To: design office
Subject: visit to an assembly machine builder

The customer builds small indexing and assembly machines. At several stations a gripper has to turn a workpiece half a turn and back. They want a compact air-driven rotary actuator with a flange output, bolted between their frame and their tooling. Expect 600 a year. It sits in the middle of the price range: neither the cheapest nor a showpiece.

What it must do:
- Swing 180 degrees, with each end adjustable by 2 degrees either way. The end positions must be firm, without play while air is on.
- Give 1.5 N m at 6 bar. Supply runs from 2 to 7 bar.
- Complete a swing in 0.25 s with 1.5 kg of compact tooling near the axis, and arrive softly.
- Carry 195 N along the axis or 360 N across it, at the tool face.
- Run 5 million back-and-forth cycles before overhaul.

Room and mass:
- No more than 205 mm long, 100 mm across, and 55 mm from mounting face to tool face, fittings included.
- No more than 1.0 kg.

What it meets:
- Machine side, inner pattern from the output axis: M5 at ±9.525 by ±19.05 mm, 5 mm dowels at 0 by ±19.05 mm.
- Machine side, outer pattern: M5 at ±30.2 mm both ways, 5 mm dowels at ±19.05 by ±30.2 mm.
- Tool side: the inner pattern again, lined up with the machine's at both ends of the swing.
- Air: 1/4 inch tube, dry air filtered to 40 microns, from the customer's own 4-way valve. Speed must be adjustable at the unit.

The stations are indoors and dry, with no electrical supply for this unit. An emergency stop dumps the air, and the customer doesn't ask for the position to be held then.

The designer's answer:

**Torque in 205 mm**

The torque and the length pull against each other, so I start there. A vane on the shaft is the shortest answer. With radii of 20 and 8 mm it would need 1500 / (0.6 × 0.85 × 168) = 17.5 mm of width, which fits. But its seal has corners that leak and wear, and it offers no straight line on which to cushion the load. I choose a piston that drives a pinion through a rack: round seals, a round bore, and a cushion in line with the push.

Two racks, one each side of the pinion, would balance the tooth forces. They would also need two 17 mm bores, four piston seals and four bore ends to close for the same torque. One double-ended piston with its middle cut down to a rack does the job.

The pitch radius settles the rest. At 10 mm the stroke is 31 mm, and the longer rack and travel add about 23 mm to the unit, which takes it to 214 mm. At 4.8 mm, 16 teeth of module 0.6, the tooth roots sit at 4.05 mm radius, inside the 4.25 of an M5 screw head, so a centre screw has no wall round it. At 6.6 mm, 22 teeth, a 24 mm bore gives 1.52 N m at 6 bar after 15% for friction, but the cushion's return spring, up to 11 N, takes it down to 1.45 near the end of the swing. I take 24 teeth, a radius of 7.2 mm, for 5 mm more length. The piston area must then be (1500 / 7.2 + 11) / 0.51 = 430 mm², a bore of 23.4 mm. I make it 24. That gives 1.66 N m at 6 bar, and 1.58 against the spring.

The stroke is 22.6 mm. I put the bore's centre line on the pitch line, so the air pushes in line with the teeth and they are as wide as the bore allows, about 23 mm in mesh. At 7 bar the piston pushes 317 N, and tooth bending is 317 / (23 × 0.6 × 0.33) = 70 MPa, easy for hardened 42CrMo4, whose teeth stand 200 MPa or more in reversed bending.

**Keeping steel off the bore**

The 20 degree teeth also push the rack sideways, with 317 × tan 20° = 115 N. Hard steel would score an anodised bore. The rack is therefore 23.7 mm in diameter and rides on two acetal shoes, 15 by 16 mm, let into its back. They stand 0.13 mm proud, so each has 31 mm³ to lose. At an assumed wear rate of 2e-6 mm³/N m, and an average of 58 N on each, that is roughly 6 million cycles at 7 bar, an estimate still to be tested.

The pinion needs a window in the bore, and the leading piston seal must cross its edge when the rack goes in. I undercut the bore there to 24.7 mm, with ramps. The price is two webs of about 0.4 mm toward the bearing pockets. They lie between the two seals, where there is no working pressure.

**Turntable and bearings**

The bore lies between the bearings, which gives them a spread of 32 mm for nothing. Under the flange goes a 17 × 26 × 5 bearing with both rings clamped, to take thrust both ways. In the base goes a thin 12.7 × 19.05 bearing in which the pinion can slide, so the two never fight. With 360 N across the tool face, the upper one sees 360 × 45.2 / 32.2 = 505 N and the lower one 145 N. The tooth force adds up to 157 and 180 N. Totals of about 660 and 325 N, with up to 93 N more on the upper one while the flange rests on its stop, must be confirmed against the suppliers' ratings.

The pinion seats on the end of the flange's hub, centred by a 10 mm pilot. An M5 screw at 6 N m pulls them together with about 7 kN. Friction alone then carries 7000 × 0.15 × 6.4 = 6.7 N m, against 2.3 from the air at 7 bar. Two flats back it up. Half a turn is 12 whole teeth, so either way round is in time.

**Stopping without play**

Stopping the piston would leave the gear's 0.08 mm backlash at the tool, about 0.6 degrees. I stop the flange itself. A hardened pin at 23.5 mm radius runs in a half-round groove in the body and meets an M6 set screw at each end. Air holds it there. Two degrees is 0.8 mm of screw. A side screw on a brass pad locks each one without marking its thread.

Softness comes from two bought M12 × 1 hydraulic absorbers in the end caps, struck by the rack over the last 33 degrees. At 7 bar the air puts in 317 × 4.2 mm = 1.3 J. Tooling of 1.5 kg, taken as an 80 mm disc, adds about 0.1 J at the mean speed, but 0.4 J if it speeds up all the way and strikes at twice that. With the stop trimmed 2 degrees out, the sum is then about 1.8 J. They are rated at 2 J. The hard stop acts 0.8 mm before they bottom. Their 3 mm rods stand in the cylinder's air, which pushes them in with 5 N, so I specify a return spring of at least 8 N. If a stop screw is left out, the piston lands on the cap's spigot, 0.4 mm before its other head reaches the pinion.

**Air**

Each M5 elbow flow control feeds a drilling that turns out into the cap and opens into the cylinder's end. The narrowest hole is 1.5 mm. A swing of 10.2 cm³ in 0.25 s passes it at 23 m/s, which is no restriction worth a bigger cap. The elbows sit in a channel between base plate and deck. They swivel: the left tube can bend up out of the channel, and the right one is angled past the base's corner. On a wide mounting plate it must be turned outward instead. There are no cables.

**Making 600 a year**

The body is milled from 6061-T6. About 120 cm³ remains, or 0.32 kg; in steel it would be 0.9 kg and use up nearly the whole allowance. A casting tool would be spread over few pieces and porosity would threaten the bore. An extruded section would still need nearly all the machining. The bore is honed, hard anodised and polished. The caps are milled from the same alloy.

The rack and pinion are turned, toothed, hardened and ground. The flange is turned from C45, the bearing nut from hexagon bar, and the clamp plate is laser cut. Bearings, absorbers, valves, O-rings and screws are bought.

**Putting it together**

The rack, with shoes and seals, slides in first, and a gauge on its striker's flat holds it square and at mid stroke. The turntable is built on the bench: stop pin, clamp plate, bearing, nut, pinion, centre screw. It drops in from the tool side, guided by a 4 mm timing pin, and four screws go in through holes in the flange. The lower bearing is bonded into the base while it centres on the pinion. Then come the caps, stop screws, absorbers and valves. For new seals the caps come off and the turntable lifts out whole.

**Check against the brief**

- Swing and trim: met, 180 degrees and 2 degrees each way. At full trim the piston still clears the cap by 0.3 mm.
- Firm ends: gear play is met, as air holds the pin on its screw. Bearing play at the tool is to be tested.
- Torque: not shown yet. I calculate 1.66 N m at 6 bar through the middle of the swing. Over the last 33 degrees the absorber's return spring, up to 11 N, takes it down to (0.51 × 452 − 11) × 7.2 = 1580 N mm, or 1.58 N m, only 5% above the 1.5 asked. The 15% for friction is assumed; above 19% the torque falls short and the bore must grow, so friction is to be tested before release.
- Supply from 2 to 7 bar: to be tested at 2 bar, where only about 0.55 N m is left, and 0.47 against the absorber's spring.
- Swing in 0.25 s with 1.5 kg: to be tested. Acceleration needs only about 0.3 N m.
- Soft arrival: not shown, as 1.8 J of the rated 2 J rests on an assumed disc. It is to be worked out for the real tooling, and tested. An absorber backed right out gives no cushion, and the pin then takes the blow. Whether pin and screw stand it must still be calculated.
- 195 N and 360 N: to be tested, with the small base bearing the one to watch.
- 5 million cycles: to be tested on 40 micron air, for shoes and seals alike. The lives of absorbers and bearings are to be asked of their suppliers.
- Size: met, 191 mm long, 87.5 across and 47.3 high, against 205, 100 and 55.
- Mass: estimated at 0.96 kg, to be weighed.
- Hole patterns, tube and speed adjustment: met.
- Price level: not costed. That has to be done for 600 a year before release.

Two trade-offs remain. The flange goes slack when air is dumped, as there is no brake. And the space between the piston heads breathes through the bearings, which suits a dry indoor station and not a wet one.

design.py (build123d, millimetres) builds the pieces and their assembly, and ends with product, the parts list, where each made piece names the folder of its shop programs. Its other words: bodies: what moves as one, the first standing still; joins: how the copies of a body hold; joints: a tree, each at 0 in the pose drawn; stops: copies that meet at the end of a range; couples: gears, screws, belts and cables; followers: pushed along until they touch; order: each copy with the way it comes from, and how far; show: about six seconds of the product at work; stands: false if it is held, hung or bolted down; mounted: what a wall, door or bench holds; carries: the load of its use; yearly: how many are made in a year; spec: the ratings, loads, sizes and flows of such a product; drives: what moves each axis; tools: tool points with their payload. Part 1 of 2:

FILE: design.py
"""Pneumatic rack-and-pinion rotary actuator: 24 bore, 180 degrees, flange output, with shock absorbers."""
import math

from build123d import *

# The output axis is y, from the base face to the flange; the cylinder runs along x; heights count from the output axis.

EDGE, SMALL_EDGE, TAP_EDGE = 0.3, 0.2, 0.1  # edge breaks and lead-ins
PITCH = {2.5: 0.35, 3: 0.5, 4: 0.7, 5: 0.8, 6: 1.0, 12: 1.0, 17: 0.5}
DRILL_POINT = 118
CORNERS = ((-1, -1), (1, -1), (1, 1), (-1, 1))
SIDES = (1, -1)  # right, left

# O-rings: bore, cord
# They are drawn round and at their free size; fitted, the sliding ones are squeezed 11% and the others 16 to 20%
PISTON_SEAL, CAP_SEAL, AIR_SEAL = (20.6, 1.8), (23, 1), (1.5, 1)

# Body: an I section of base plate, waist and deck
BASE, BODY_L, CORNER_R = 70, 75.2, 4  # BODY_L runs along the cylinder
BASE_T, DECK_Y, BODY_T = 6.5, 26, 38.1
WAIST = 25.5  # half its height; the lower channel is like the upper
HALF, END_X = BASE / 2, BODY_L / 2

# Mounting faces: M5 threads and 5 H7 dowel holes on the modular 19.05 x 38.1 grid
GRID, OUTER_GRID = 19.05, 30.2
MOUNT_D, MOUNT_THREAD, MOUNT_DRILL = 5, 7, 8.4  # depths
DOWEL_D, DOWEL_CORE, DOWEL_DEPTH, DOWEL_DRILL = 5, 4.8, 5, 6  # depths
ACCESSORY_X, ACCESSORY_D = 17.3, 4  # two spare holes through the deck
INNER_SCREWS = [(i * GRID / 2, k * GRID) for i, k in CORNERS]
INNER_DOWELS = [(0, -GRID), (0, GRID)]
OUTER_SCREWS = [(i * OUTER_GRID, k * OUTER_GRID) for i, k in CORNERS]
OUTER_DOWELS = [(i * GRID, k * OUTER_GRID) for i, k in CORNERS]
ACCESSORY_HOLES = [(-ACCESSORY_X, OUTER_GRID), (ACCESSORY_X, OUTER_GRID)]

# Rack and pinion
MODULE, TEETH = 0.6, 24
PRESSURE_ANGLE, BACKLASH = 20, 0.04  # backlash on each of the two
PITCH_R = MODULE * TEETH / 2
TIP_R, ROOT_R = PITCH_R + MODULE, PITCH_R - 1.25 * MODULE
SWING = 180
TRAVEL = PITCH_R * math.radians(SWING / 2)  # of the rack, each way

# Cylinder: its centre line is the rack's pitch line
BORE, BORE_Y, BORE_Z = 24, 16.8, -PITCH_R  # H8, honed and polished to Ra 0.3
MOUTH_D, MOUTH_ANGLE = 25.5, 30  # a cone at each end leads the piston seals in and seats the cap's O-ring
MOUTH_DEPTH = (MOUTH_D - BORE) / 2 / math.tan(math.radians(MOUTH_ANGLE))
PINION_HOLE = 16
# Round the pinion's window the bore is undercut, with a ramp at each end, so that a piston seal passes the window's edge untouched
UNDERCUT_D, UNDERCUT_RAMP, UNDERCUT_RAMP_LENGTH = 24.7, 14, 2
UNDERCUT_ARC, UNDERCUT_RUN_OUT = 200, 9  # the track of the guide shoes stays whole

# Air way: port, down, out into the cap, and through a crescent slot into the cylinder's end
PORT_X, PORT_Y, PORT_D = 33.1, 18.6, 5
PORT_THREAD, PORT_DRILL = 5, 18.6
AIR_D, AIR_UP, AIR_DEPTH = 1.5, 14.6, 5  # above the bore's centre

# Bearings: bore, outside, width, outside of the inner ring
SMALL_BEARING, SMALL_BEARING_Y = (12.7, 19.05, 3.97, 14.5), 0.1  # R1212ZZ, the floating one: the pinion slides in it
MAIN_BEARING, MAIN_BEARING_Y = (17, 26, 5, 19.9), 31.8  # 6803, the locating one: both rings are clamped
SMALL_SEAT_D, SMALL_SEAT = SMALL_BEARING[1] + 0.03, SMALL_BEARING_Y + SMALL_BEARING[2]  # F7, for retaining compound: the ring is too thin to press
HUB_NUT_AF, HUB_NUT_D, HUB_NUT_T = 19, 21.4, 2  # bearing nut M17 x 0.5
HUB_NUT_Y = MAIN_BEARING_Y - HUB_NUT_T
RELIEF_D, RELIEF_Y = 22.2, 29.55  # room for the bearing nut
CLAMP_D, CLAMP_HOLE, CLAMP_T = 40, 23.6, 2.5
CLAMP_Y, CLAMP_RECESS = MAIN_BEARING_Y + MAIN_BEARING[2], CLAMP_D + 1
CLAMP_NIP = 0.2  # the outer ring stands proud of the recess, by 0.08 if it is 0.12 under width, so that the plate bears on the ring
RECESS_Y = CLAMP_Y - CLAMP_NIP
CLAMP_R, CLAMP_ANGLE, CLAMP_SCREW_LENGTH, CLAMP_THREAD, CLAMP_DRILL = 16.2, 55, 8, 6.2, 7.2  # four M3 screws
CLAMP_SCREWS = [(i * CLAMP_R * math.cos(math.radians(CLAMP_ANGLE)), k * CLAMP_R * math.sin(math.radians(CLAMP_ANGLE))) for i, k in CORNERS]
M3, M3_CLEAR, M3_SINK = 3, 3.4, 6.72

# Hard stops: a pin in the flange runs in a groove of the deck and meets two set screws
STOP_R, STOP_Y, STOP_D, STOP_LENGTH = 23.5, 32.8, 6, 45
STOP_CLEAR, STOP_CLEAR_DEPTH = 6.5, 14
PIN_D, PIN_NOSE, PIN_EDGE, PIN_FILLET = 6, 9, 0.5, 0.8  # its nose
PIN_SHANK_D, PIN_PRESS, PIN_HEAD, PIN_SUNK = 14, 0.03, 0.7, 0.1  # its shank (s6 in H7) and countersunk head in the flange
GROOVE_W, GROOVE_Y, GROOVE_END = 7, 30.2, 2
STOP_THREAD_END = 1.5
LOCK_Z, LOCK_D, LOCK_LENGTH, LOCK_THREAD, LOCK_DRILL = 15, 4, 6, 9.8, 13.1  # a set screw locks each stop screw
PAD_D, PAD_LENGTH = 3.2, 2.5

# End cap, about the bore's centre
CAP_LENGTH, CAP_WIDE, CAP_UP, CAP_DOWN, CAP_CORNER = 22.5, 28.6, 17, 13.2, 0.5
RIB, LIP, CHANNEL_DEPTH = 5.7, 14.8, 2  # the screw heads lie in a channel above the rib and a step below it
CAP_SCREW_ACROSS, CAP_SCREW_UP = 11, 10.2
CAP_SCREWS = [(i * CAP_SCREW_ACROSS, k * CAP_SCREW_UP) for i, k in CORNERS]
CAP_SCREW_LENGTH, CAP_THREAD, CAP_DRILL = 25, 5.6, 6.6
SPIGOT_D, SPIGOT_LENGTH = BORE - 0.1, 1.9  # the piston's stop if a stop screw is out
NECK_D, NECK_W = 23.2, 1.3  # holds the O-ring 23 x 1 in the bore's cone
CHAMBER_D, CHAMBER_DEPTH = 21.5, 3.1
CRESCENT_D, CRESCENT_UP, CRESCENT_Z, CRESCENT_W = 14, 8.3, 1.6, 1.5
AIR_SEAT_D, AIR_SEAT_DEPTH = 3.6, 0.8  # for an O-ring 1.5 x 1
WASHER_D, WASHER_T, WASHER_SEAT_D = 16.5, 2.5, 17  # the absorber's seal washer, sunk in the rib under the jam nut
WASHER_HOLE, WASHER_RECESS_D, WASHER_RECESS, WASHER_LIP = 12.2, 14.8, 1.4, 0.25
WASHER_Z = CAP_LENGTH - WASHER_T

# Shock absorber M12 x 1, threaded to its front, and its jam nut
SHOCK_D, SHOCK_END, SHOCK_LENGTH = 12, 95.6, 56
SHOCK_PLAIN_D, SHOCK_NOSE, SHOCK_TAIL = 10, 1.5, 7
SHOCK_FLATS, SHOCK_FLATS_LENGTH = 11, 9.5
SHOCK_TURN = {1: -9, -1: 46}
ROD_D, ROD_STROKE, ROD_RESERVE, ROD_INSIDE = 3, 5, 0.8, 12  # it cushions the last 33 degrees
SHOCK_X = SHOCK_END - SHOCK_LENGTH
NUT_AF, NUT_T = 14, 4

# Piston rack, about its middle
RACK_D = BORE - 0.3  # the steel stands clear of the bore: it rides on its shoes and seals
HEAD_IN, HEAD_OUT = 20.1, 23.8  # when one head lies on a cap's spigot, the other is 0.4 clear of the pinion
SEAL_X, SEAL_W, SEAL_D = (HEAD_IN + HEAD_OUT) / 2, 2.1, 20.8  # pneumatic groove for an O-ring 20.6 x 1.8
STRIKER_D, STRIKER_EDGE, STRIKER_X = 8, 0.5, round(SHOCK_X - ROD_RESERVE - TRAVEL, 1)
STRIKER_FLAT = 3  # parallel to the teeth, for the timing gauge
RACK_GAPS = 19
SHOE_X, SHOE_LENGTH, SHOE_WIDE, SHOE_SEAT, SHOE_PLAY = 9.5, 15, 16, 8, 0.1
SHOE_R = BORE / 2 - 0.02

# Flange, from its underside
FLANGE_D, FLANGE_Y, FLANGE_T, FLANGE_EDGE = 75, 39.8, 7.5, 1.2  # outer face
HUB_D, HUB_LEAD, HUB_THREAD = MAIN_BEARING[0], 0.4, 2.8  # j5, with the bearing nut's thread at its end
SHOULDER_D, SHOULDER_H, COLLAR_PLAY = MAIN_BEARING[3] - 0.1, 0.6, 0.6  # above the shoulder a collar centres the clamp plate
SHOULDER_Z, HUB_Z = CLAMP_Y - FLANGE_Y, HUB_NUT_Y - FLANGE_Y
PILOT_D, PILOT_DEPTH = 10, 5.8  # H7
DRIVE_D, DRIVE_AF, DRIVE_DEPTH, DRIVE_DRILL = 9.8, 8, 9.8, 10.6  # two flats: half a turn is 12 teeth, so both ways round are in time
FLANGE_SCREWS = [(k, i) for i, k in INNER_SCREWS]  # in line with the base's pattern at both stops
FLANGE_DOWELS = [(k, i) for i, k in INNER_DOWELS]
ACCESS_D = 7  # over the clamp screws at mid swing
TIMING_R, TIMING_D, TIMING_DEPTH = 30, 4, 8  # a pin through the flange into the deck holds mid swing for assembly

# Pinion, from its end in the base
PINION_Y, PINION_LENGTH, END_GAP = 0.4, 38.8, 0.3  # length and the gap to the base bearing
JOURNAL_D, JOURNAL_LENGTH = SMALL_BEARING[0] - 0.01, SMALL_SEAT + END_GAP - PINION_Y  # g6
TEETH_LEAD, TEETH_END = 1.2, HUB_NUT_Y - PINION_Y  # the teeth end in a shoulder that bears on the hub's end
PILOT_END = TEETH_END + PILOT_DEPTH - END_GAP
PILOT_FIT, DRIVE_FIT, DRIVE_CLEAR, DRIVE_LEAD = 0.02, 0.04, 0.2, 0.5  # play of pilot, flats and their round in the hub, and the lead-in
CENTRE_D, CENTRE_LENGTH, CENTRE_CLEAR, CENTRE_BORE, CENTRE_DEPTH = 5, 40, 5.5, 9.5, 5.6

# Elbow flow control M5 for 1/4 inch tube, from its seat
GASKET_D, GASKET_T = 7.8, 0.7
STEM_D, STEM_THREAD, STEM_HEX, STEM_HEX_Z, STEM_TOP = 7, 3.5, 8, 12.1, 14.7
RING_D, SOCKET_D, SOCKET_Z, SOCKET_FROM, SOCKET_TO = 9.6, 11.6, 8, 5.7, 15.5
BAND_D, BAND_W, WEB_D, WEB_W = 11, 0.7, 10.6, 9  # a band and a flat-sided web join the socket to the ring
PANEL_W, PANEL_H, PANEL_PROUD, PIP_D, PIP_X = 3.8, 4.6, 0.15, 1.3, 3.5  # a raised panel on each side of the ring, a pip on each side of the web
TUBE_D, SLEEVE_D, COLLAR_D, COLLAR_T = 6.4, 7.8, 11.2, 1.9
GUIDE_D, GUIDE_T, GUIDE_IN, BARB = 9.6, 0.7, 3, 0.5
NEEDLE_D, NEEDLE_LENGTH, KNOB_D, KNOB_H, KNOB_FLUTES = 2.5, 14.5, 5, 3.8, 14
RING_NUT_D, RING_NUT_H, RING_NUT_BOSS, RING_NUT_TEETH = 8, 2.1, 0.9, 32
DISH_D, DISH_DEPTH = 5.8, 0.4  # in the tops of the lock nut and the stem
VALVE_SET = {1: (-44, 20.7, 18.3), -1: (0, 19.9, 17)}  # each one's swivel, and the heights of its knob and lock nut
STEM_TURN = {1: 22, -1: 50}

AXIS_Z = FLANGE_D / 2 + 0.1  # the flange's rim is the lowest point
BASE_FACE = Plane.XZ
DECK_FACE = Plane((0, BODY_T, 0), x_dir=(-1, 0, 0), z_dir=(0, 1, 0))
END_FACE = {s: Plane((s * END_X, BORE_Y, BORE_Z), x_dir=(0, s, 0), z_dir=(s, 0, 0)) for s in SIDES}
ON_PLANE = (Align.CENTER, Align.CENTER, Align.MIN)
UNDER_PLANE = (Align.CENTER, Align.CENTER, Align.MAX)


def turned(*outline):
    """A solid of revolution about z, from (radius, z) corners."""
    with BuildPart() as solid:
        with BuildSketch(Plane.XZ):
            with BuildLine():
                Polyline(*outline, close=True)
            make_face()
        revolve(axis=Axis.Z)
    return solid.part


def point_length(d):
    return d / 2 / math.tan(math.radians(DRILL_POINT / 2))


def drilled(d, depth, edge=0.0):
    """A drilled hole below z = 0, with its point and a chamfered mouth."""
    mouth = [(d / 2 + edge, 0), (d / 2, -edge)] if edge else [(d / 2, 0)]
    return turned((0, 0), *mouth, (d / 2, -depth), (0, -depth - point_length(d)))


def stepped(d, depth, drill_d, drill_depth, edge):
    """A tapped or reamed hole below z = 0, in a deeper drilling."""
    return turned((0, 0), (d / 2 + edge, 0), (d / 2, -edge), (d / 2, -depth), (drill_d / 2, -depth),
                  (drill_d / 2, -drill_depth), (0, -drill_depth - point_length(drill_d)))


def tapped(d, depth, drill_depth, edge=TAP_EDGE):
    return stepped(d, depth, d - PITCH[d], drill_depth, edge)


def polar(r, angle):
    return r * math.cos(angle), r * math.sin(angle)


def undercut_outline():
    """Corners of the undercut's section, +y toward the pinion: where each run-out starts, and where it meets the undercut's circle."""
    end = math.radians(90 - UNDERCUT_ARC / 2)
    (x, y), meets = polar(UNDERCUT_D / 2 - UNDERCUT_RUN_OUT, end), polar(UNDERCUT_D / 2, end)
    return [(x, y - UNDERCUT_RUN_OUT), meets, (-meets[0], meets[1]), (-x, y - UNDERCUT_RUN_OUT)]


def undercut():
    """Along z, about the pinion's window."""
    a, b, c, d = undercut_outline()
    with BuildPart() as room:
        with BuildSketch():
            with BuildLine():
                RadiusArc(a, b, -UNDERCUT_RUN_OUT)
                ThreePointArc(b, (0, UNDERCUT_D / 2), c)
                RadiusArc(c, d, -UNDERCUT_RUN_OUT)
                Line(d, a)
            make_face()
        extrude(amount=PINION_HOLE / 2)
        extrude(room.faces().sort_by(Axis.Z)[-1], amount=UNDERCUT_RAMP_LENGTH, taper=UNDERCUT_RAMP)
        mirror(about=Plane.XY)
    return room.part


def make_body():
    with BuildPart() as body:
        with BuildSketch(BASE_FACE):
            RectangleRounded(BODY_L, BASE, CORNER_R)
        extrude(amount=-BODY_T)
        ends = body.faces().sort_by(Axis.Y)
        chamfer(ends[0].edges() + ends[-1].edges(), EDGE)
        # channels between base plate and deck
        with Locations(*[(0, (BASE_T + DECK_Y) / 2, s * HALF) for s in SIDES]):
            Box(2 * BASE, DECK_Y - BASE_T, 2 * (HALF - WAIST), mode=Mode.SUBTRACT)

        # base face: mounting holes, seat of the small bearing, room for the pinion
        with Locations(BASE_FACE):
            with Locations(*INNER_SCREWS):
                add(tapped(MOUNT_D, MOUNT_THREAD, MOUNT_DRILL), mode=Mode.SUBTRACT)
            with Locations(*INNER_DOWELS):
                add(stepped(DOWEL_D, DOWEL_DEPTH, DOWEL_CORE, DOWEL_DRILL, SMALL_EDGE), mode=Mode.SUBTRACT)
            with Locations(*OUTER_SCREWS):
                add(drilled(MOUNT_D, BASE_T + 1, TAP_EDGE), mode=Mode.SUBTRACT)
            with Locations(*OUTER_DOWELS):
                add(drilled(DOWEL_D, BASE_T + 1, EDGE), mode=Mode.SUBTRACT)
            seat_r = SMALL_SEAT_D / 2
            add(turned((0, 0), (seat_r + EDGE, 0), (seat_r, -EDGE), (seat_r, -SMALL_SEAT), (PINION_HOLE / 2, -SMALL_SEAT),
                       (PINION_HOLE / 2, -BODY_T), (0, -BODY_T)), mode=Mode.SUBTRACT)

        # deck face: seat of the main bearing, recess of the clamp plate, timing hole, groove of the stop pin
        with Locations(DECK_FACE):
            seat_r, recess, floor = MAIN_BEARING[1] / 2, RECESS_Y - BODY_T, MAIN_BEARING_Y - BODY_T
            add(turned((0, 0), (CLAMP_RECESS / 2, 0), (CLAMP_RECESS / 2, recess), (seat_r + EDGE, recess), (seat_r, recess - EDGE),
                       (seat_r, floor), (RELIEF_D / 2, floor), (RELIEF_D / 2, RELIEF_Y - BODY_T), (0, RELIEF_Y - BODY_T)), mode=Mode.SUBTRACT)
            with Locations(*[(x, z, recess) for x, z in CLAMP_SCREWS]):
                add(tapped(M3, CLAMP_THREAD, CLAMP_DRILL), mode=Mode.SUBTRACT)
            with Locations(*ACCESSORY_HOLES):
                add(drilled(ACCESSORY_D, BODY_T - DECK_Y + 1, SMALL_EDGE), mode=Mode.SUBTRACT)
            with Locations((0, TIMING_R)):
                add(drilled(TIMING_D, TIMING_DEPTH, EDGE), mode=Mode.SUBTRACT)
        with BuildSketch(DECK_FACE):
            with BuildLine() as track:
                Line((-STOP_R, GROOVE_END), (-STOP_R, 0))
                ThreePointArc((-STOP_R, 0), (0, -STOP_R), (STOP_R, 0))
                Line((STOP_R, 0), (STOP_R, GROOVE_END))
            SlotArc(track.wire(), GROOVE_W)
        extrude(amount=GROOVE_Y - BODY_T, mode=Mode.SUBTRACT)

        # top: the two ports and the holes of the stop screws
        with Locations(*[(s * PORT_X, PORT_Y, WAIST) for s in SIDES]):
            add(tapped(PORT_D, PORT_THREAD, PORT_DRILL), mode=Mode.SUBTRACT)
        with Locations(*[(s * STOP_R, STOP_Y, HALF) for s in SIDES]):
            add(drilled(STOP_CLEAR, STOP_CLEAR_DEPTH, SMALL_EDGE), mode=Mode.SUBTRACT)
            Cylinder(STOP_D / 2, HALF - STOP_THREAD_END, align=UNDER_PLANE, mode=Mode.SUBTRACT)

        # ends: cylinder bore with its cones and undercut, cap screws, air ways, lock screws
        with Locations(*END_FACE.values()):
            add(turned((0, 0), (MOUTH_D / 2, 0), (BORE / 2, -MOUTH_DEPTH), (0, -MOUTH_DEPTH)), mode=Mode.SUBTRACT)
            with Locations(*CAP_SCREWS):
                add(tapped(M3, CAP_THREAD, CAP_DRILL), mode=Mode.SUBTRACT)
            with Locations((0, AIR_UP)):
                add(drilled(AIR_D, AIR_DEPTH), mode=Mode.SUBTRACT)
        with BuildSketch(END_FACE[1]):
            Circle(BORE / 2)
        extrude(amount=-BODY_L, mode=Mode.SUBTRACT)
        with Locations(END_FACE[1].offset(-END_X)):
            add(undercut(), mode=Mode.SUBTRACT)
        for s, face in END_FACE.items():
            with Locations(face * Pos(s * (STOP_Y - BORE_Y), LOCK_Z - BORE_Z)):
                add(tapped(LOCK_D, LOCK_THREAD, LOCK_DRILL), mode=Mode.SUBTRACT)
    return body.part


def make_end_cap():
    """z runs outward from the joint face, y up."""
    with BuildPart() as cap:
        with BuildSketch():
            with Locations((0, (CAP_UP - CAP_DOWN) / 2)):
                RectangleRounded(CAP_WIDE, CAP_UP + CAP_DOWN, CAP_CORNER)
        extrude(amount=CAP_LENGTH)
        with BuildSketch(Plane.XY.offset(CAP_LENGTH)):
            with Locations(*[(0, s * (RIB + LIP) / 2) for s in SIDES]):
                Rectangle(2 * CAP_WIDE, LIP - RIB)
        extrude(amount=-CHANNEL_DEPTH, mode=Mode.SUBTRACT)
        chamfer(cap.edges().group_by(Axis.Z)[-1], EDGE)
        # spigot with the O-ring's neck, air chamber, the absorber's thread and the seat of its seal washer
        add(turned((0, 0), (NECK_D / 2, 0), (NECK_D / 2, -NECK_W), (SPIGOT_D / 2, -NECK_W), (SPIGOT_D / 2, EDGE - SPIGOT_LENGTH),
                   (SPIGOT_D / 2 - EDGE, -SPIGOT_LENGTH), (0, -SPIGOT_LENGTH)))
        add(turned((0, -SPIGOT_LENGTH), (CHAMBER_D / 2, -SPIGOT_LENGTH), (CHAMBER_D / 2, CHAMBER_DEPTH), (SHOCK_D / 2, CHAMBER_DEPTH),
                   (SHOCK_D / 2, WASHER_Z - TAP_EDGE), (SHOCK_D / 2 + TAP_EDGE, WASHER_Z), (WASHER_SEAT_D / 2, WASHER_Z),
                   (WASHER_SEAT_D / 2, CAP_LENGTH), (0, CAP_LENGTH)), mode=Mode.SUBTRACT)
        with Locations((0, CRESCENT_UP, CRESCENT_Z)):
            Cylinder(CRESCENT_D / 2, CRESCENT_W, align=ON_PLANE, mode=Mode.SUBTRACT)
        with Locations((0, AIR_UP)):
            Cylinder(AIR_SEAT_D / 2, AIR_SEAT_DEPTH, align=ON_PLANE, mode=Mode.SUBTRACT)
            Cylinder(AIR_D / 2, CRESCENT_Z + CRESCENT_W / 2, align=ON_PLANE, mode=Mode.SUBTRACT)
        with Locations(*CAP_SCREWS):
            Hole(M3_CLEAR / 2)
    return cap.part


def rack_outline(stock=0.0):
    """(radius, z) of one half of the turned rack, from the striker to the head, with grinding stock."""
    return [(STRIKER_D / 2 - STRIKER_EDGE, STRIKER_X), (STRIKER_D / 2, STRIKER_X - STRIKER_EDGE),
            (STRIKER_D / 2, HEAD_OUT + STRIKER_EDGE), (STRIKER_D / 2 + STRIKER_EDGE, HEAD_OUT),
            (RACK_D / 2 - EDGE, HEAD_OUT), (RACK_D / 2 + stock, HEAD_OUT - EDGE - stock)]


def make_piston_rack():
    # Along z, teeth toward +y: two piston heads with strikers, and the rack between them
    half = [(0, STRIKER_X), *rack_outline(), (RACK_D / 2, SEAL_X + SEAL_W / 2), (SEAL_D / 2, SEAL_X + SEAL_W / 2),
            (SEAL_D / 2, SEAL_X - SEAL_W / 2), (RACK_D / 2, SEAL_X - SEAL_W / 2)]
    slope, gap = math.tan(math.radians(PRESSURE_ANGLE)), math.pi * MODULE / 4 + BACKLASH / 2
    with BuildPart() as rack:
        add(turned(*half, *[(r, -z) for r, z in reversed(half)]))
        with Locations((0, MODULE + BORE / 2)):
            Box(2 * BORE, BORE, 2 * HEAD_IN, mode=Mode.SUBTRACT)
        with BuildSketch(Plane.ZY):
            with GridLocations(math.pi * MODULE, 1, RACK_GAPS, 1):
                Polygon(*[(s * (gap + h * slope), h) for s, h in ((-1, -1.25 * MODULE), (1, -1.25 * MODULE), (1, 1.1 * MODULE), (-1, 1.1 * MODULE))], align=None)
        extrude(amount=BORE, both=True, mode=Mode.SUBTRACT)
        with Locations(*[(0, -SHOE_SEAT - BORE / 2, s * SHOE_X) for s in SIDES]):
            Box(BORE, BORE, SHOE_LENGTH + SHOE_PLAY, mode=Mode.SUBTRACT)
        with Locations(*[(0, STRIKER_FLAT + STRIKER_D / 2, s * (HEAD_OUT + STRIKER_EDGE + STRIKER_D / 2)) for s in SIDES]):
            Box(STRIKER_D, STRIKER_D, STRIKER_D, mode=Mode.SUBTRACT)
    return rack.part


def make_guide_shoe():
    # A segment of the bore's circle that carries the teeth's side force
    with BuildPart() as shoe:
        with BuildSketch():
            Circle(SHOE_R)
            with Locations((0, -SHOE_SEAT - SHOE_R / 2)):
                Rectangle(SHOE_WIDE, SHOE_R, mode=Mode.INTERSECT)
        extrude(amount=SHOE_LENGTH / 2, both=True)
    return shoe.part


def pinion_outline(stock=0.0):
    """(radius, z) of the turned blank, with grinding stock on journal, shoulder and pilot: from the base end to the teeth, and from the teeth on."""
    journal, pilot, drive = JOURNAL_D / 2, (PILOT_D - PILOT_FIT) / 2, (DRIVE_D - DRIVE_CLEAR) / 2
    return ([(journal - EDGE, 0), (journal + stock, EDGE + stock), (journal + stock, JOURNAL_LENGTH + stock * TEETH_LEAD / (TIP_R - journal)),
             (TIP_R, JOURNAL_LENGTH + TEETH_LEAD)],
            [(TIP_R, TEETH_END + stock), (pilot + stock, TEETH_END + stock), (pilot + stock, PILOT_END - (pilot + stock - drive)),
             (drive, PILOT_END), (drive, PINION_LENGTH - DRIVE_LEAD), (DRIVE_AF / 2 - EDGE, PINION_LENGTH)])


def make_pinion():
    """The tooth roots lie just outside the journal, which stays round."""
    pressure = math.radians(PRESSURE_ANGLE)
    base_r = PITCH_R * math.cos(pressure)
    involute = lambda a: math.tan(a) - a
    half_gap = lambda r: (math.pi * MODULE / 2 + BACKLASH) / (2 * PITCH_R) - involute(pressure) + involute(math.acos(min(base_r / r, 1)))
    flank = lambda s: [polar(r, s * half_gap(r)) for r in (ROOT_R, base_r, PITCH_R, TIP_R + 0.1)]
    with BuildSketch() as gap:
        with BuildLine():
            for s in (1, -1):
                Line(*flank(s)[:2])
                ThreePointArc(*flank(s)[1:])
            Line(flank(1)[0], flank(-1)[0])
            Line(flank(1)[-1], flank(-1)[-1])
        make_face()
    near, far = pinion_outline()
    with BuildPart() as pinion:
        add(turned((CENTRE_BORE / 2, CENTRE_DEPTH), (CENTRE_BORE / 2, 0), *near, *far,
                   (CENTRE_CLEAR / 2, PINION_LENGTH), (CENTRE_CLEAR / 2, CENTRE_DEPTH)))
        with BuildSketch():
            with PolarLocations(0, TEETH, start_angle=90 + 180 / TEETH):
                add(gap.sketch)
        extrude(amount=TEETH_END, mode=Mode.SUBTRACT)
        with BuildSketch(Plane.XY.offset(PILOT_END)):  # the two flats that drive the flange, each under a tooth
            Circle(TIP_R)
            Rectangle(2 * PILOT_D, DRIVE_AF - DRIVE_FIT, mode=Mode.SUBTRACT)
        extrude(amount=PINION_LENGTH - PILOT_END, mode=Mode.SUBTRACT)
    return pinion.part


def flange_outline():
    """(radius, z) of the outside, from the hub's end to the tool face."""
    collar = (CLAMP_HOLE - COLLAR_PLAY) / 2
    return [(HUB_D / 2 - HUB_LEAD, HUB_Z), (HUB_D / 2, HUB_Z + HUB_LEAD), (HUB_D / 2, SHOULDER_Z), (SHOULDER_D / 2, SHOULDER_Z),
            (SHOULDER_D / 2, SHOULDER_Z + SHOULDER_H), (collar - EDGE, SHOULDER_Z + SHOULDER_H), (collar, SHOULDER_Z + SHOULDER_H + EDGE),
            (collar, -EDGE), (collar + EDGE, 0), (FLANGE_D / 2 - EDGE, 0), (FLANGE_D / 2, EDGE), (FLANGE_D / 2, FLANGE_T - FLANGE_EDGE),
            (FLANGE_D / 2 - FLANGE_EDGE, FLANGE_T)]


def make_flange():
    # z along the output axis, +y toward the stop pin
    with BuildPart() as flange:
        add(turned((CENTRE_D / 2 + SMALL_EDGE, FLANGE_T), (CENTRE_D / 2, FLANGE_T - SMALL_EDGE), (CENTRE_D / 2, HUB_Z + DRIVE_DRILL), (DRIVE_AF / 2, HUB_Z + DRIVE_DRILL),
                   (DRIVE_AF / 2, HUB_Z + PILOT_DEPTH), (PILOT_D / 2, HUB_Z + PILOT_DEPTH), (PILOT_D / 2, HUB_Z + EDGE), (PILOT_D / 2 + EDGE, HUB_Z),
                   *flange_outline()))
        with BuildSketch(Plane.XY.offset(HUB_Z)):
            Circle(DRIVE_D / 2)
            Rectangle(2 * DRIVE_D, DRIVE_AF, mode=Mode.INTERSECT)
        extrude(amount=DRIVE_DEPTH, mode=Mode.SUBTRACT)
        with Locations((0, 0, FLANGE_T)):
            for d, edge, places in ((MOUNT_D, SMALL_EDGE, FLANGE_SCREWS), (ACCESS_D, EDGE, CLAMP_SCREWS), (TIMING_D, EDGE, [(0, -TIMING_R)]),
                                    (PIN_SHANK_D, PIN_HEAD, [(0, STOP_R)])):
                with Locations(*places):
                    add(drilled(d, FLANGE_T + 1, edge), mode=Mode.SUBTRACT)
            with Locations(*FLANGE_DOWELS):  # blind and flat-bottomed, so that the tool's dowels stop in the flange
                add(turned((0, 0), (DOWEL_D / 2 + EDGE, 0), (DOWEL_D / 2, -EDGE), (DOWEL_D / 2, -DOWEL_DEPTH), (DOWEL_CORE / 2, -DOWEL_DEPTH),
                           (DOWEL_CORE / 2, -DOWEL_DRILL), (0, -DOWEL_DRILL)), mode=Mode.SUBTRACT)
    return flange.part


def make_bearing_nut():
    # Clamps the main bearing's inner ring on the hub, with its face at z = HUB_NUT_T
    with BuildPart() as nut:
        with BuildSketch():
            RegularPolygon(HUB_NUT_AF / 2, 6, major_radius=False)
            Circle(HUB_NUT_D / 2, mode=Mode.INTERSECT)
            Circle(HUB_D / 2, mode=Mode.SUBTRACT)
        extrude(amount=HUB_NUT_T)
    return nut.part


def stop_pin_outline(stock=0.0):
    """(radius, z) from the nose's tip to the head, with grinding stock on the shank; z = 0 is the flange's underside."""
    shank, top, head = (PIN_SHANK_D + PIN_PRESS) / 2 + stock, FLANGE_T - PIN_SUNK, PIN_SHANK_D / 2 + PIN_HEAD - PIN_SUNK
    return [(PIN_D / 2 - PIN_EDGE, -PIN_NOSE), (PIN_D / 2, PIN_EDGE - PIN_NOSE), (PIN_D / 2, 0), (shank - stock - SMALL_EDGE, 0), (shank, 2 * SMALL_EDGE + 2 * stock),
            (shank, top - (head - shank)), (head - SMALL_EDGE, top - SMALL_EDGE), (head - SMALL_EDGE, top)]


def make_stop_pin():
    # The thick shank spreads a hard blow in the flange, and the head keeps the pin from working down into the groove
    with BuildPart() as pin:
        add(turned((0, -PIN_NOSE), *stop_pin_outline(), (0, FLANGE_T - PIN_SUNK)))
        fillet(pin.edges().filter_by(GeomType.CIRCLE).filter_by_position(Axis.Z, 0, 0).sort_by(SortBy.RADIUS)[0], PIN_FILLET)
    return pin.part


def make_clamp_plate():
    # Holds the main bearing's outer ring in the body
    with BuildPart() as plate:
        with BuildSketch():
            Circle(CLAMP_D / 2)
            Circle(CLAMP_HOLE / 2, mode=Mode.SUBTRACT)
        extrude(amount=CLAMP_T)
        with Locations(*[(x, y, CLAMP_T) for x, y in CLAMP_SCREWS]):
            CounterSinkHole(M3_CLEAR / 2, M3_SINK / 2, counter_sink_angle=90)
    return plate.part


def make_lock_pad():
    # Spares the stop screw's thread from the lock screw's point
    with BuildPart() as pad:
        Cylinder(PAD_D / 2, PAD_LENGTH, align=ON_PLANE)
        chamfer(pad.edges().sort_by(Axis.Z)[-1], SMALL_EDGE)
    return pad.part


# Bought parts

def ball_track(bore, outside, width, play=0.0):
    """The room that a bearing's balls sweep."""
    with BuildPart() as track:
        with Locations((0, 0, width / 2)):
            Torus((bore + outside) / 4, (outside - bore) / 7 + play)
    return track.part


def make_inner_ring(bore, outside, width, land):
    r, edge = bore / 2, 0.15
    with BuildPart() as ring:
        add(turned((r + edge, 0), (land / 2, 0), (land / 2, width), (r + edge, width), (r, width - edge), (r, edge)))
        add(ball_track(bore, outside, width, 0.02), mode=Mode.SUBTRACT)
    return ring.part


def make_outer_ring(bore, outside, width, land):
    """With its balls, both shields and the snap wires that hold them."""
    r, rim, shield, edge, sunk, wire = outside / 2, outside / 2 - (land - bore) / 3, land / 2 + 0.03, 0.15, 0.3, 0.35
    side = [(shield, sunk), (rim - wire, sunk), (rim - wire, sunk / 2), (rim, sunk / 2), (rim, 0), (r - edge, 0), (r, edge)]
    with BuildPart() as ring:
        add(turned(*side, *[(x, width - z) for x, z in reversed(side)]))
        add(ball_track(bore, outside, width))
    return ring.part


def make_o_ring(bore, cord):
    with BuildPart() as ring:
        Torus((bore + cord) / 2, cord / 2)
    return ring.part


def shank(d, length):
    return [(d / 2, 0), (d / 2, 0.12 * d - length), (0.38 * d, -length), (0, -length)]


def hex_socket(af, top, depth):
    with BuildPart() as socket:
        with BuildSketch(Plane.XY.offset(top)):
            RegularPolygon(af / 2, 6, major_radius=False, rotation=30)
        extrude(amount=-depth)
    return socket.part


def make_centre_screw():
    with BuildPart() as screw:
        add(turned((0, 5), (3.85, 5), (4.25, 4.5), (4.25, 0), *shank(CENTRE_D, CENTRE_LENGTH)))
        add(hex_socket(4, 5, 2.75), mode=Mode.SUBTRACT)
    return screw.part


def make_cap_screw():
    with BuildPart() as screw:
        with BuildSketch(Plane.XZ):
            with BuildLine():
                Polyline((2.85, 0.25), (2.85, 0), *shank(M3, CAP_SCREW_LENGTH), (0, 1.65), (1.2, 1.65))
                RadiusArc((1.2, 1.65), (2.85, 0.25), 3)
            make_face()
        revolve(axis=Axis.Z)
        add(hex_socket(2, 1.65, 1.1), mode=Mode.SUBTRACT)
    return screw.part


def make_clamp_screw():
    with BuildPart() as screw:
        add(turned((0, 0), (M3_SINK / 2, 0), (M3 / 2, (M3 - M3_SINK) / 2), *shank(M3, CLAMP_SCREW_LENGTH)[1:]))
        add(hex_socket(2, 0, 1.3), mode=Mode.SUBTRACT)
    return screw.part


def make_set_screw(d, length):
    with BuildPart() as screw:
        add(turned((0, 0), (0.42 * d, 0), (d / 2, -0.08 * d), *shank(d, length)[1:]))
        add(hex_socket(d / 2, 0, 0.58 * d), mode=Mode.SUBTRACT)
    return screw.part


def make_shock_body():
    """z runs outward from its nose."""
    plain_r, r, tail = SHOCK_PLAIN_D / 2, SHOCK_D / 2, SHOCK_LENGTH - SHOCK_TAIL
    with BuildPart() as shock:
        add(turned((ROD_D / 2 + 0.02, ROD_INSIDE + ROD_STROKE), (ROD_D / 2 + 0.02, 0), (plain_r - EDGE, 0), (plain_r, EDGE), (plain_r, SHOCK_NOSE),
                   (r - 0.6, SHOCK_NOSE), (r, SHOCK_NOSE + 0.6), (r, tail - 1), (plain_r, tail), (plain_r, SHOCK_LENGTH), (0, SHOCK_LENGTH),
                   (0, ROD_INSIDE + ROD_STROKE)))
        fillet(shock.edges().sort_by(Axis.Z)[-1], 0.8)
        with Locations(*[(s * (SHOCK_FLATS / 2 + 1), 0, tail) for s in SIDES]):
            Box(2, SHOCK_D, SHOCK_FLATS_LENGTH, align=UNDER_PLANE, mode=Mode.SUBTRACT)
    return shock.part


def make_shock_rod():
    # The absorber's own spring returns it against the air in the cylinder
    return turned((0, -ROD_STROKE), (ROD_D / 2 - 0.2, -ROD_STROKE), (ROD_D / 2, 0.2 - ROD_STROKE), (ROD_D / 2, ROD_INSIDE), (0, ROD_INSIDE))


def make_seal_washer():
    # The steel ring, with its recess toward the cap
    return turned((WASHER_RECESS_D / 2, 0), (WASHER_D / 2, 0), (WASHER_D / 2, WASHER_T), (WASHER_HOLE / 2, WASHER_T), (WASHER_HOLE / 2, WASHER_RECESS),
                  (WASHER_RECESS_D / 2, WASHER_RECESS))


def make_absorber_seal():
    # The rubber bonded in that recess: a lip fills the thread and a bead presses on the cap, wherever the absorber is set
    r, wall = SHOCK_D / 2, WASHER_RECESS_D / 2
    bead = (r + wall) / 2
    return turned((r - WASHER_LIP, WASHER_RECESS / 2), (bead - EDGE, WASHER_LIP), (bead - TAP_EDGE, -WASHER_LIP), (bead + TAP_EDGE, -WASHER_LIP),
                  (wall, WASHER_RECESS / 2), (wall, WASHER_RECESS), (WASHER_HOLE / 2, WASHER_RECESS), (r - WASHER_LIP, WASHER_RECESS - EDGE))


def make_jam_nut():
    with BuildPart() as nut:
        with BuildSketch():
            RegularPolygon(NUT_AF / 2, 6, major_radius=False)
        extrude(amount=NUT_T)
        add(turned((SHOCK_D / 2, 0), (NUT_AF / 2, 0), (NUT_AF / 2 + 1.5, 0.8), (NUT_AF / 2 + 1.5, NUT_T - 0.8), (NUT_AF / 2, NUT_T), (SHOCK_D / 2, NUT_T)),
            mode=Mode.INTERSECT)
    return nut.part


def make_valve_stem():
    # Air passes from the waist through the cross hole, past the needle and down the bore
    r = STEM_D / 2
    with BuildPart() as stem:
        with BuildSketch(Plane.XY.offset(STEM_HEX_Z)):
            RegularPolygon(STEM_HEX / 2, 6, major_radius=False)
        extrude(amount=STEM_TOP - STEM_HEX_Z)
        add(turned((0, STEM_HEX_Z), (STEM_HEX, STEM_HEX_Z), (STEM_HEX, STEM_TOP - 2), (STEM_HEX / 2, STEM_TOP), (0, STEM_TOP)), mode=Mode.INTERSECT)
        add(turned((0, -STEM_THREAD), (PORT_D / 2 - 0.5, -STEM_THREAD), (PORT_D / 2, 0.5 - STEM_THREAD), (PORT_D / 2, GASKET_T), (GASKET_D / 2, GASKET_T),
                   (GASKET_D / 2, 2 * GASKET_T), (r, 2 * GASKET_T), (r, SOCKET_Z - 2), (r - 1, SOCKET_Z - 2), (r - 1, SOCKET_Z + 2), (r, SOCKET_Z + 2),
                   (r, STEM_TOP), (r - EDGE, STEM_TOP + SMALL_EDGE), (0, STEM_TOP + SMALL_EDGE)))
        with Locations((0, 0, STEM_TOP + SMALL_EDGE)):
            Cylinder(DISH_D / 2, SMALL_EDGE, align=UNDER_PLANE, mode=Mode.SUBTRACT)
        add(turned((0, -STEM_THREAD), (1, -STEM_THREAD), (1, 3), (1.9, 3), (1.9, SOCKET_Z + 1.5), (NEEDLE_D / 2, SOCKET_Z + 1.5),
                   (NEEDLE_D / 2, STEM_TOP + 1), (0, STEM_TOP + 1)), mode=Mode.SUBTRACT)
        with Locations((0, 0, SOCKET_Z - 0.5)):
            Cylinder(1.2, 2 * STEM_D, rotation=(0, 90, 0), mode=Mode.SUBTRACT)
    return stem.part


def make_valve_gasket():
    return turned((PORT_D / 2, 0), (GASKET_D / 2, 0), (GASKET_D / 2, GASKET_T), (PORT_D / 2, GASKET_T))


SOCKET_AXIS = Plane((0, 0, SOCKET_Z), x_dir=(0, 1, 0), z_dir=(1, 0, 0))


def make_valve_elbow():
    """Swivels on the stem; the tube socket points along +x."""
    with BuildPart() as elbow:
        with Locations(SOCKET_AXIS):
            add(turned((0, 0), (STEM_D / 2, 0), (WEB_D / 2, SOCKET_FROM - BAND_W), (0, SOCKET_FROM - BAND_W)))
            Box(WEB_W, SOCKET_D, 2 * SOCKET_FROM, mode=Mode.INTERSECT)
            add(turned((0, SOCKET_FROM - BAND_W), (BAND_D / 2, SOCKET_FROM - BAND_W), (BAND_D / 2, SOCKET_FROM), (SOCKET_D / 2, SOCKET_FROM + EDGE),
                       (SOCKET_D / 2, SOCKET_TO - SMALL_EDGE), (SOCKET_D / 2 - SMALL_EDGE, SOCKET_TO), (0, SOCKET_TO)))
        with Locations((0, 0, STEM_HEX_Z)):
            Cylinder(RING_D / 2 - 0.1, SOCKET_D, align=ON_PLANE, mode=Mode.SUBTRACT)
            Cylinder(RING_D / 2, STEM_HEX_Z - 2 * GASKET_T, align=UNDER_PLANE)
        with Locations((0, 0, SOCKET_Z)):
            Box(PANEL_W, RING_D + 2 * PANEL_PROUD, PANEL_H)
            Box(SOCKET_FROM - BAND_W, WEB_W, PANEL_H, align=(Align.MIN, Align.CENTER, Align.CENTER))
        with Locations((PIP_X, 0, SOCKET_Z)):
            Cylinder(PIP_D / 2, WEB_W + 2 * PANEL_PROUD, rotation=(90, 0, 0))
        Cylinder(STEM_D / 2, STEM_HEX_Z + 1, align=ON_PLANE, mode=Mode.SUBTRACT)
        with Locations(SOCKET_AXIS):
            add(turned((0, 0), (1.4, 0), (1.4, SOCKET_FROM), (TUBE_D / 2, SOCKET_FROM), (TUBE_D / 2, SOCKET_TO - GUIDE_IN - 1),
                       (GUIDE_D / 2, SOCKET_TO - GUIDE_IN - 1), (GUIDE_D / 2, SOCKET_TO), (0, SOCKET_TO)), mode=Mode.SUBTRACT)
    return elbow.part


def make_valve_guide():
    """Pressed into the socket; it keeps the release collar in."""
    return turned((SLEEVE_D / 2, -GUIDE_IN), (GUIDE_D / 2, -GUIDE_IN), (GUIDE_D / 2, 0), (SOCKET_D / 2 - 0.4, 0), (SOCKET_D / 2 - 0.6, GUIDE_T), (SLEEVE_D / 2, GUIDE_T))


def make_valve_collar():
    neck = -GUIDE_IN - GUIDE_T
    with BuildPart() as collar:
        add(turned((TUBE_D / 2, neck - 1), (SLEEVE_D / 2, neck - 1), (SLEEVE_D / 2 + BARB, neck), (SLEEVE_D / 2, neck), (SLEEVE_D / 2, 0),
                   (COLLAR_D / 2, 0), (COLLAR_D / 2, COLLAR_T), (TUBE_D / 2, COLLAR_T)))
        fillet(collar.edges().group_by(Axis.Z)[-1], 0.4)
    return collar.part


def make_valve_needle():
    """z = 0 under the fluted knob."""
    with BuildPart() as needle:
        add(turned((0, -NEEDLE_LENGTH), (0.4, -NEEDLE_LENGTH), (NEEDLE_D / 2, 5 - NEEDLE_LENGTH), (NEEDLE_D / 2, 0), (KNOB_D / 2 - 0.2, 0),
                   (KNOB_D / 2, 0.2), (KNOB_D / 2, KNOB_H - 0.4), (KNOB_D / 2 - 0.4, KNOB_H), (0, KNOB_H)))
        with BuildSketch(Plane.XY.offset(0.5)):
            with PolarLocations(KNOB_D / 2, KNOB_FLUTES):
                Circle(0.28)
        extrude(amount=KNOB_H, mode=Mode.SUBTRACT)
    return needle.part


def make_valve_nut():
    """Knurled lock nut of the needle."""
    with BuildPart() as nut:
        with BuildSketch():
            Polygon(*[polar(RING_NUT_D / 2 - 0.3 * (k % 2), k * math.pi / RING_NUT_TEETH) for k in range(2 * RING_NUT_TEETH)], align=None)
        extrude(amount=RING_NUT_H)
        Cylinder(KNOB_D / 2, RING_NUT_BOSS, align=UNDER_PLANE)
        with Locations((0, 0, RING_NUT_H)):
            Cylinder(DISH_D / 2, DISH_DEPTH, align=UNDER_PLANE, mode=Mode.SUBTRACT)
        Hole(NEEDLE_D / 2)
    return nut.part

if __name__ == "__main__":
    centre = Pos(0, 0, AXIS_Z)
    on_axis = lambda y: centre * Pos(0, y, 0) * Rot(-90, 0, 0)
    end = {s: centre * face.location for s, face in END_FACE.items()}
    bore = centre * Pos(0, BORE_Y, BORE_Z) * Plane.YZ.location
    clamp = centre * DECK_FACE.location * Pos(0, 0, CLAMP_Y - BODY_T)
    shock = {s: end[s] * Pos(0, 0, SHOCK_X - END_X) * Rot(0, 0, -s * SHOCK_TURN[s]) for s in end}
    lock = {s: end[s] * Pos(s * (STOP_Y - BORE_Y), LOCK_Z - BORE_Z, STOP_R + STOP_D / 2 - END_X) for s in end}
    port = {s: centre * Pos(s * PORT_X, PORT_Y, WAIST) for s in end}
    swivel = {s: port[s] * Rot(0, 0, VALVE_SET[s][0]) for s in end}
    socket = {s: swivel[s] * SOCKET_AXIS.location * Pos(0, 0, SOCKET_TO) for s in end}

    end_cap, guide_shoe, lock_pad = make_end_cap(), make_guide_shoe(), make_lock_pad()
    piston_seal, cap_seal, air_seal = (make_o_ring(*size) for size in (PISTON_SEAL, CAP_SEAL, AIR_SEAL))
    seal_washer, absorber_seal = make_seal_washer(), make_absorber_seal()
    cap_screw, clamp_screw = make_cap_screw(), make_clamp_screw()
    stop_screw, lock_screw = make_set_screw(STOP_D, STOP_LENGTH), make_set_screw(LOCK_D, LOCK_LENGTH)
    shock_body, shock_rod, jam_nut = make_shock_body(), make_shock_rod(), make_jam_nut()
    stem, gasket, elbow, guide = make_valve_stem(), make_valve_gasket(), make_valve_elbow(), make_valve_guide()
    collar, needle, valve_nut = make_valve_collar(), make_valve_needle(), make_valve_nut()

    assembly = Compound(children=[
        centre * make_body(),  # Body-1
        *[end[s] * end_cap for s in SIDES],  # End cap
        bore * make_piston_rack(),  # Piston rack-1
        *[bore * Pos(0, 0, s * SHOE_X) * guide_shoe for s in SIDES],  # Guide shoe
        *[bore * Pos(0, 0, s * SEAL_X) * piston_seal for s in SIDES],  # Piston seal
        on_axis(PINION_Y) * make_pinion(),  # Pinion-1
        on_axis(HUB_NUT_Y) * make_bearing_nut(),  # Bearing nut-1
        on_axis(FLANGE_Y) * make_flange(),  # Flange-1
        on_axis(FLANGE_Y) * Pos(0, STOP_R) * make_stop_pin(),  # Stop pin-1
        on_axis(PINION_Y + CENTRE_DEPTH) * Rot(180, 0, 0) * make_centre_screw(),  # Centre screw-1
        on_axis(SMALL_BEARING_Y) * make_inner_ring(*SMALL_BEARING),  # Base bearing inner ring-1
        on_axis(SMALL_BEARING_Y) * make_outer_ring(*SMALL_BEARING),  # Base bearing outer ring-1
        on_axis(MAIN_BEARING_Y) * make_inner_ring(*MAIN_BEARING),  # Main bearing inner ring-1
        on_axis(MAIN_BEARING_Y) * make_outer_ring(*MAIN_BEARING),  # Main bearing outer ring-1
        clamp * make_clamp_plate(),  # Clamp plate-1
        *[clamp * Pos(x, y, CLAMP_T) * clamp_screw for x, y in CLAMP_SCREWS],  # Clamp screw
        *[end[s] * Pos(x, y, CAP_LENGTH - CHANNEL_DEPTH) * cap_screw for s in SIDES for x, y in CAP_SCREWS],  # Cap screw
        *[end[s] * Pos(0, 0, -NECK_W / 3) * cap_seal for s in SIDES],  # Cap seal
        *[end[s] * Pos(0, AIR_UP, AIR_SEAT_DEPTH / 2) * air_seal for s in SIDES],  # Air way seal
        *[end[s] * Pos(0, 0, WASHER_Z) * absorber_seal for s in SIDES],  # Absorber seal
        *[end[s] * Pos(0, 0, WASHER_Z) * seal_washer for s in SIDES],  # Seal washer
        *[shock[s] * shock_body for s in SIDES],  # Shock absorber
        *[shock[s] * shock_rod for s in SIDES],  # Absorber rod
        *[end[s] * Pos(0, 0, CAP_LENGTH) * jam_nut for s in SIDES],  # Jam nut
        *[centre * Pos(s * STOP_R, STOP_Y, PIN_D / 2 + STOP_LENGTH) * stop_screw for s in SIDES],  # Stop screw
        *[lock[s] * lock_pad for s in SIDES],  # Lock pad
        *[lock[s] * Pos(0, 0, PAD_LENGTH + LOCK_LENGTH) * lock_screw for s in SIDES],  # Lock screw
        *[port[s] * Rot(0, 0, STEM_TURN[s]) * stem for s in SIDES],  # Flow control stem
        *[port[s] * gasket for s in SIDES],  # Flow control gasket
        *[swivel[s] * elbow for s in SIDES],  # Flow control elbow
        *[socket[s] * guide for s in SIDES],  # Flow control guide
        *[socket[s] * Pos(0, 0, GUIDE_T) * collar for s in SIDES],  # Flow control collar
        *[port[s] * Pos(0, 0, VALVE_SET[s][1]) * needle for s in SIDES],  # Flow control needle
        *[port[s] * Pos(0, 0, VALVE_SET[s][2]) * valve_nut for s in SIDES],  # Flow control nut
    ])


def copies(name, count=2):
    return [f"{name}-{k + 1}" for k in range(count)]


def thread(male, d, start, stop):
    return {"male": male, "d": d, "pitch": PITCH[d], "from": [0, 0, start], "to": [0, 0, stop]}


SHOCK = "hydraulic shock absorber M12x1, 5 mm stroke, 2 J, self-compensating from 0.05 to 1 m/s, spring return 8 N out and 11 N in, for use in a 7 bar cylinder"
THREAD_SEAL = "thread seal washer M12, steel with bonded NBR, 16.5 x 2.5"
VALVE = "elbow flow control valve M5, meter-out, push-in for 1/4 inch tube"
R1212 = "ball bearing R1212ZZ 12.7 x 19.05 x 3.97"
VALVE_PARTS = [f"Flow control {part}" for part in ("stem", "gasket", "elbow", "guide", "collar", "needle", "nut")]
BAR_RATED, BAR_MOST, EFFICIENCY, SWING_SECONDS = 6, 7, 0.85, 0.25
FORCE_PER_BAR = 0.1 * math.pi * BORE ** 2 / 4  # N
RATED_TORQUE = 1500  # N mm at 6 bar
THRUST, SIDE_LOAD = 195, 360
TOOL_POINT = [0, FLANGE_Y + FLANGE_T, AXIS_Z]


def tube_mouth(s):
    x, y = polar(SOCKET_TO, math.radians(VALVE_SET[s][0]))
    return [s * PORT_X + x, PORT_Y + y, AXIS_Z + WAIST + SOCKET_Z]


def cap_steps(k, s):
    out = [s, 0, 0]
    return [
        {"group": f"cap {k}", "steps": [
            {"put": [f"End cap-{k}"]},
            {"put": [f"Cap seal-{k}"], "from": [-s, 0, 0], "travel": 6},
            {"put": [f"Air way seal-{k}"], "from": [-s, 0, 0], "travel": 6}]},
        {"put": [f"@cap {k}"], "from": out, "travel": 15},
        {"put": copies("Cap screw", 8)[4 * k - 4:4 * k], "from": out, "travel": 30},
        {"put": [f"Stop screw-{k}"], "from": [0, 0, 1], "travel": 35},
        {"put": [f"Lock pad-{k}"], "from": out, "travel": 12},
        {"put": [f"Lock screw-{k}"], "from": out, "travel": 10},
        {"put": [f"Shock absorber-{k}", f"Absorber rod-{k}"], "from": out, "travel": 32},
        {"put": [f"Seal washer-{k}", f"Absorber seal-{k}"], "from": out, "travel": 42},
        {"put": [f"Jam nut-{k}"], "from": out, "travel": 42},
        {"put": [f"{part}-{k}" for part in VALVE_PARTS], "from": [0, 0, 1], "travel": 16}]


# Supply: dry air at 2 to 7 bar from an outside 4-way valve, one 1/4 inch tube to each flow control. There are no electrics.
product = {
    "name": "Pneumatic flange rotary actuator, 24 bore, 180 degrees, with shock absorbers",
    "yearly": 600,
    "pieces": {
        "Body": {"folder": "body", "material": "aluminium 6061-T6", "finish": "#232426 anodised"},
        "End cap": {"folder": "end_cap", "material": "aluminium 6061-T6", "finish": "#232426 anodised", "threads": [thread(False, SHOCK_D, CHAMBER_DEPTH, WASHER_Z)]},
        "Piston rack": {"folder": "piston_rack", "material": "alloy steel 42CrMo4", "finish": "steel"},
        "Guide shoe": {"folder": "guide_shoe", "material": "acetal (POM)", "finish": "white plastic"},
        "Pinion": {"folder": "pinion", "material": "alloy steel 42CrMo4", "finish": "blackened steel"},
        "Flange": {"folder": "flange", "material": "steel C45", "finish": "blackened steel", "threads": [thread(True, HUB_D, HUB_Z, HUB_Z + HUB_THREAD)]},
        "Bearing nut": {"folder": "bearing_nut", "material": "free-cutting steel 11SMnPb30", "finish": "blackened steel", "threads": [thread(False, HUB_D, 0, HUB_NUT_T)]},
        "Stop pin": {"folder": "stop_pin", "material": "alloy steel 42CrMo4", "finish": "blackened steel"},
        "Clamp plate": {"folder": "clamp_plate", "material": "alloy steel 42CrMo4", "finish": "blackened steel"},
        "Lock pad": {"folder": "lock_pad", "material": "brass C360", "finish": "brass"},
        "Base bearing inner ring": {"bought": R1212, "material": "bearing steel 100Cr6", "finish": "steel", "grams": 1.2},
        "Base bearing outer ring": {"bought": R1212, "material": "bearing steel 100Cr6", "finish": "steel", "grams": 2.1},
        "Main bearing inner ring": {"bought": "BEARING 6803"},
        "Main bearing outer ring": {"bought": "BEARING 6803"},
        "Centre screw": {"bought": "ISO4762 M5x40", "finish": "blackened steel"},
        "Clamp screw": {"bought": "ISO10642 M3x8", "finish": "blackened steel"},
        "Cap screw": {"bought": "ISO7380 M3x25", "finish": "stainless steel"},
        "Stop screw": {"bought": "ISO4026 M6x45", "finish": "blackened steel"},
        "Lock screw": {"bought": "ISO4026 M4x6", "finish": "blackened steel"},
        "Piston seal": {"bought": "ORING 20.6x1.8", "material": "rubber NBR"},
        "Cap seal": {"bought": "ORING 23x1", "material": "rubber NBR"},
        "Air way seal": {"bought": "ORING 1.5x1", "material": "rubber NBR"},
        "Absorber seal": {"bought": THREAD_SEAL, "material": "rubber NBR", "finish": "black rubber", "grams": 0.1},
        "Seal washer": {"bought": THREAD_SEAL, "material": "steel", "finish": "zinc steel", "grams": 1.3},
        "Shock absorber": {"bought": SHOCK, "material": "steel", "finish": "nickel", "grams": 40,
                           "threads": [thread(True, SHOCK_D, SHOCK_NOSE, SHOCK_LENGTH - SHOCK_TAIL)]},
        "Absorber rod": {"bought": SHOCK, "material": "steel", "finish": "chrome", "grams": 1.2},
        "Jam nut": {"bought": "jam nut M12x1, 14 across flats, 4 thick", "material": "steel", "finish": "zinc steel", "grams": 1.8,
                    "threads": [thread(False, SHOCK_D, 0, NUT_T)]},
        "Flow control stem": {"bought": VALVE, "material": "brass", "finish": "nickel", "grams": 4,
                              "threads": [thread(True, PORT_D, 0, -STEM_THREAD), thread(False, NEEDLE_D, SOCKET_Z + 1.5, STEM_TOP)]},
        "Flow control gasket": {"bought": VALVE, "material": "PA6", "finish": "grey plastic", "grams": 0.1},
        "Flow control elbow": {"bought": VALVE, "material": "PBT", "finish": "#d9dac4 plastic", "grams": 1.6},
        "Flow control guide": {"bought": VALVE, "material": "stainless steel", "finish": "blackened steel", "grams": 0.8},
        "Flow control collar": {"bought": VALVE, "material": "acetal (POM)", "finish": "#f47a20 plastic", "grams": 0.3},
        "Flow control needle": {"bought": VALVE, "material": "brass", "finish": "nickel", "grams": 1, "threads": [thread(True, NEEDLE_D, 0, 5 - NEEDLE_LENGTH)]},
        "Flow control nut": {"bought": VALVE, "material": "brass", "finish": "nickel", "grams": 0.8, "threads": [thread(False, NEEDLE_D, -RING_NUT_BOSS, RING_NUT_H)]},
    },
    "bodies": {
        "frame": ["Body-1"],
        "turntable": ["Flange-1", "Pinion-1", "Bearing nut-1", "Stop pin-1", "Centre screw-1", "Base bearing inner ring-1", "Main bearing inner ring-1"],
        "piston": ["Piston rack-1", *copies("Guide shoe"), *copies("Piston seal")],
        "right rod": ["Absorber rod-1"],
        "left rod": ["Absorber rod-2"],
    },
    # The centre screw (6 N m), bearing nut (4 N m), clamp screws (0.5 N m) and cap screws go in with medium thread locker; they are listed as plain threads
    "joins": [["Stop pin-1", "Flange-1", "press"], ["Base bearing outer ring-1", "Body-1", "glue"],
              *[[*pair, "press"] for pair in zip(copies("Flow control guide"), copies("Flow control elbow"))]],
    # Stop screws (2 degrees each way), absorbers, needles and elbows are set by hand, and stand here fixed as set
    "joints": [
        {"name": "swing", "type": "hinge", "on": "frame", "moves": "turntable", "at": [0, MAIN_BEARING_Y, AXIS_Z], "axis": [0, 1, 0], "range": [-SWING / 2, SWING / 2]},
        {"name": "stroke", "type": "slide", "on": "frame", "moves": "piston", "at": [0, BORE_Y, AXIS_Z + BORE_Z], "axis": [1, 0, 0], "range": [-TRAVEL, TRAVEL]},
        {"name": "right cushion", "type": "slide", "on": "frame", "moves": "right rod", "at": [SHOCK_X, BORE_Y, AXIS_Z + BORE_Z], "axis": [1, 0, 0], "range": [0, ROD_STROKE]},
        {"name": "left cushion", "type": "slide", "on": "frame", "moves": "left rod", "at": [-SHOCK_X, BORE_Y, AXIS_Z + BORE_Z], "axis": [-1, 0, 0], "range": [0, ROD_STROKE]},
    ],
    "stops": [{"joint": "swing", "at": -SWING / 2, "between": ["Stop pin-1", "Stop screw-1"]},
              {"joint": "swing", "at": SWING / 2, "between": ["Stop pin-1", "Stop screw-2"]}],
    "couples": [{"follows": "swing", "drive": "stroke", "ratio": -SWING / (2 * TRAVEL), "between": ["Pinion-1", "Piston rack-1"]}],
    "followers": [{"joint": "right cushion", "between": ["Absorber rod-1", "Piston rack-1"], "toward": -1},
                  {"joint": "left cushion", "between": ["Absorber rod-2", "Piston rack-1"], "toward": -1}],
    # The cylinder drives the rack: 231 N at 6 bar and 269 N at 7 give 1.7 and 1.9 N m at the flange, and 90 mm/s gives 720 degrees a second.
    "drives": [{"joint": "stroke", "by": ["Body-1", "Piston rack-1"], "rated": round(BAR_RATED * FORCE_PER_BAR * EFFICIENCY),
                "peak": round(BAR_MOST * FORCE_PER_BAR * EFFICIENCY), "speed": round(2 * TRAVEL / SWING_SECONDS), "brake": False}],
    "tools": [{"on": "Flange-1", "at": TOOL_POINT, "payload_kg": 1.5}],
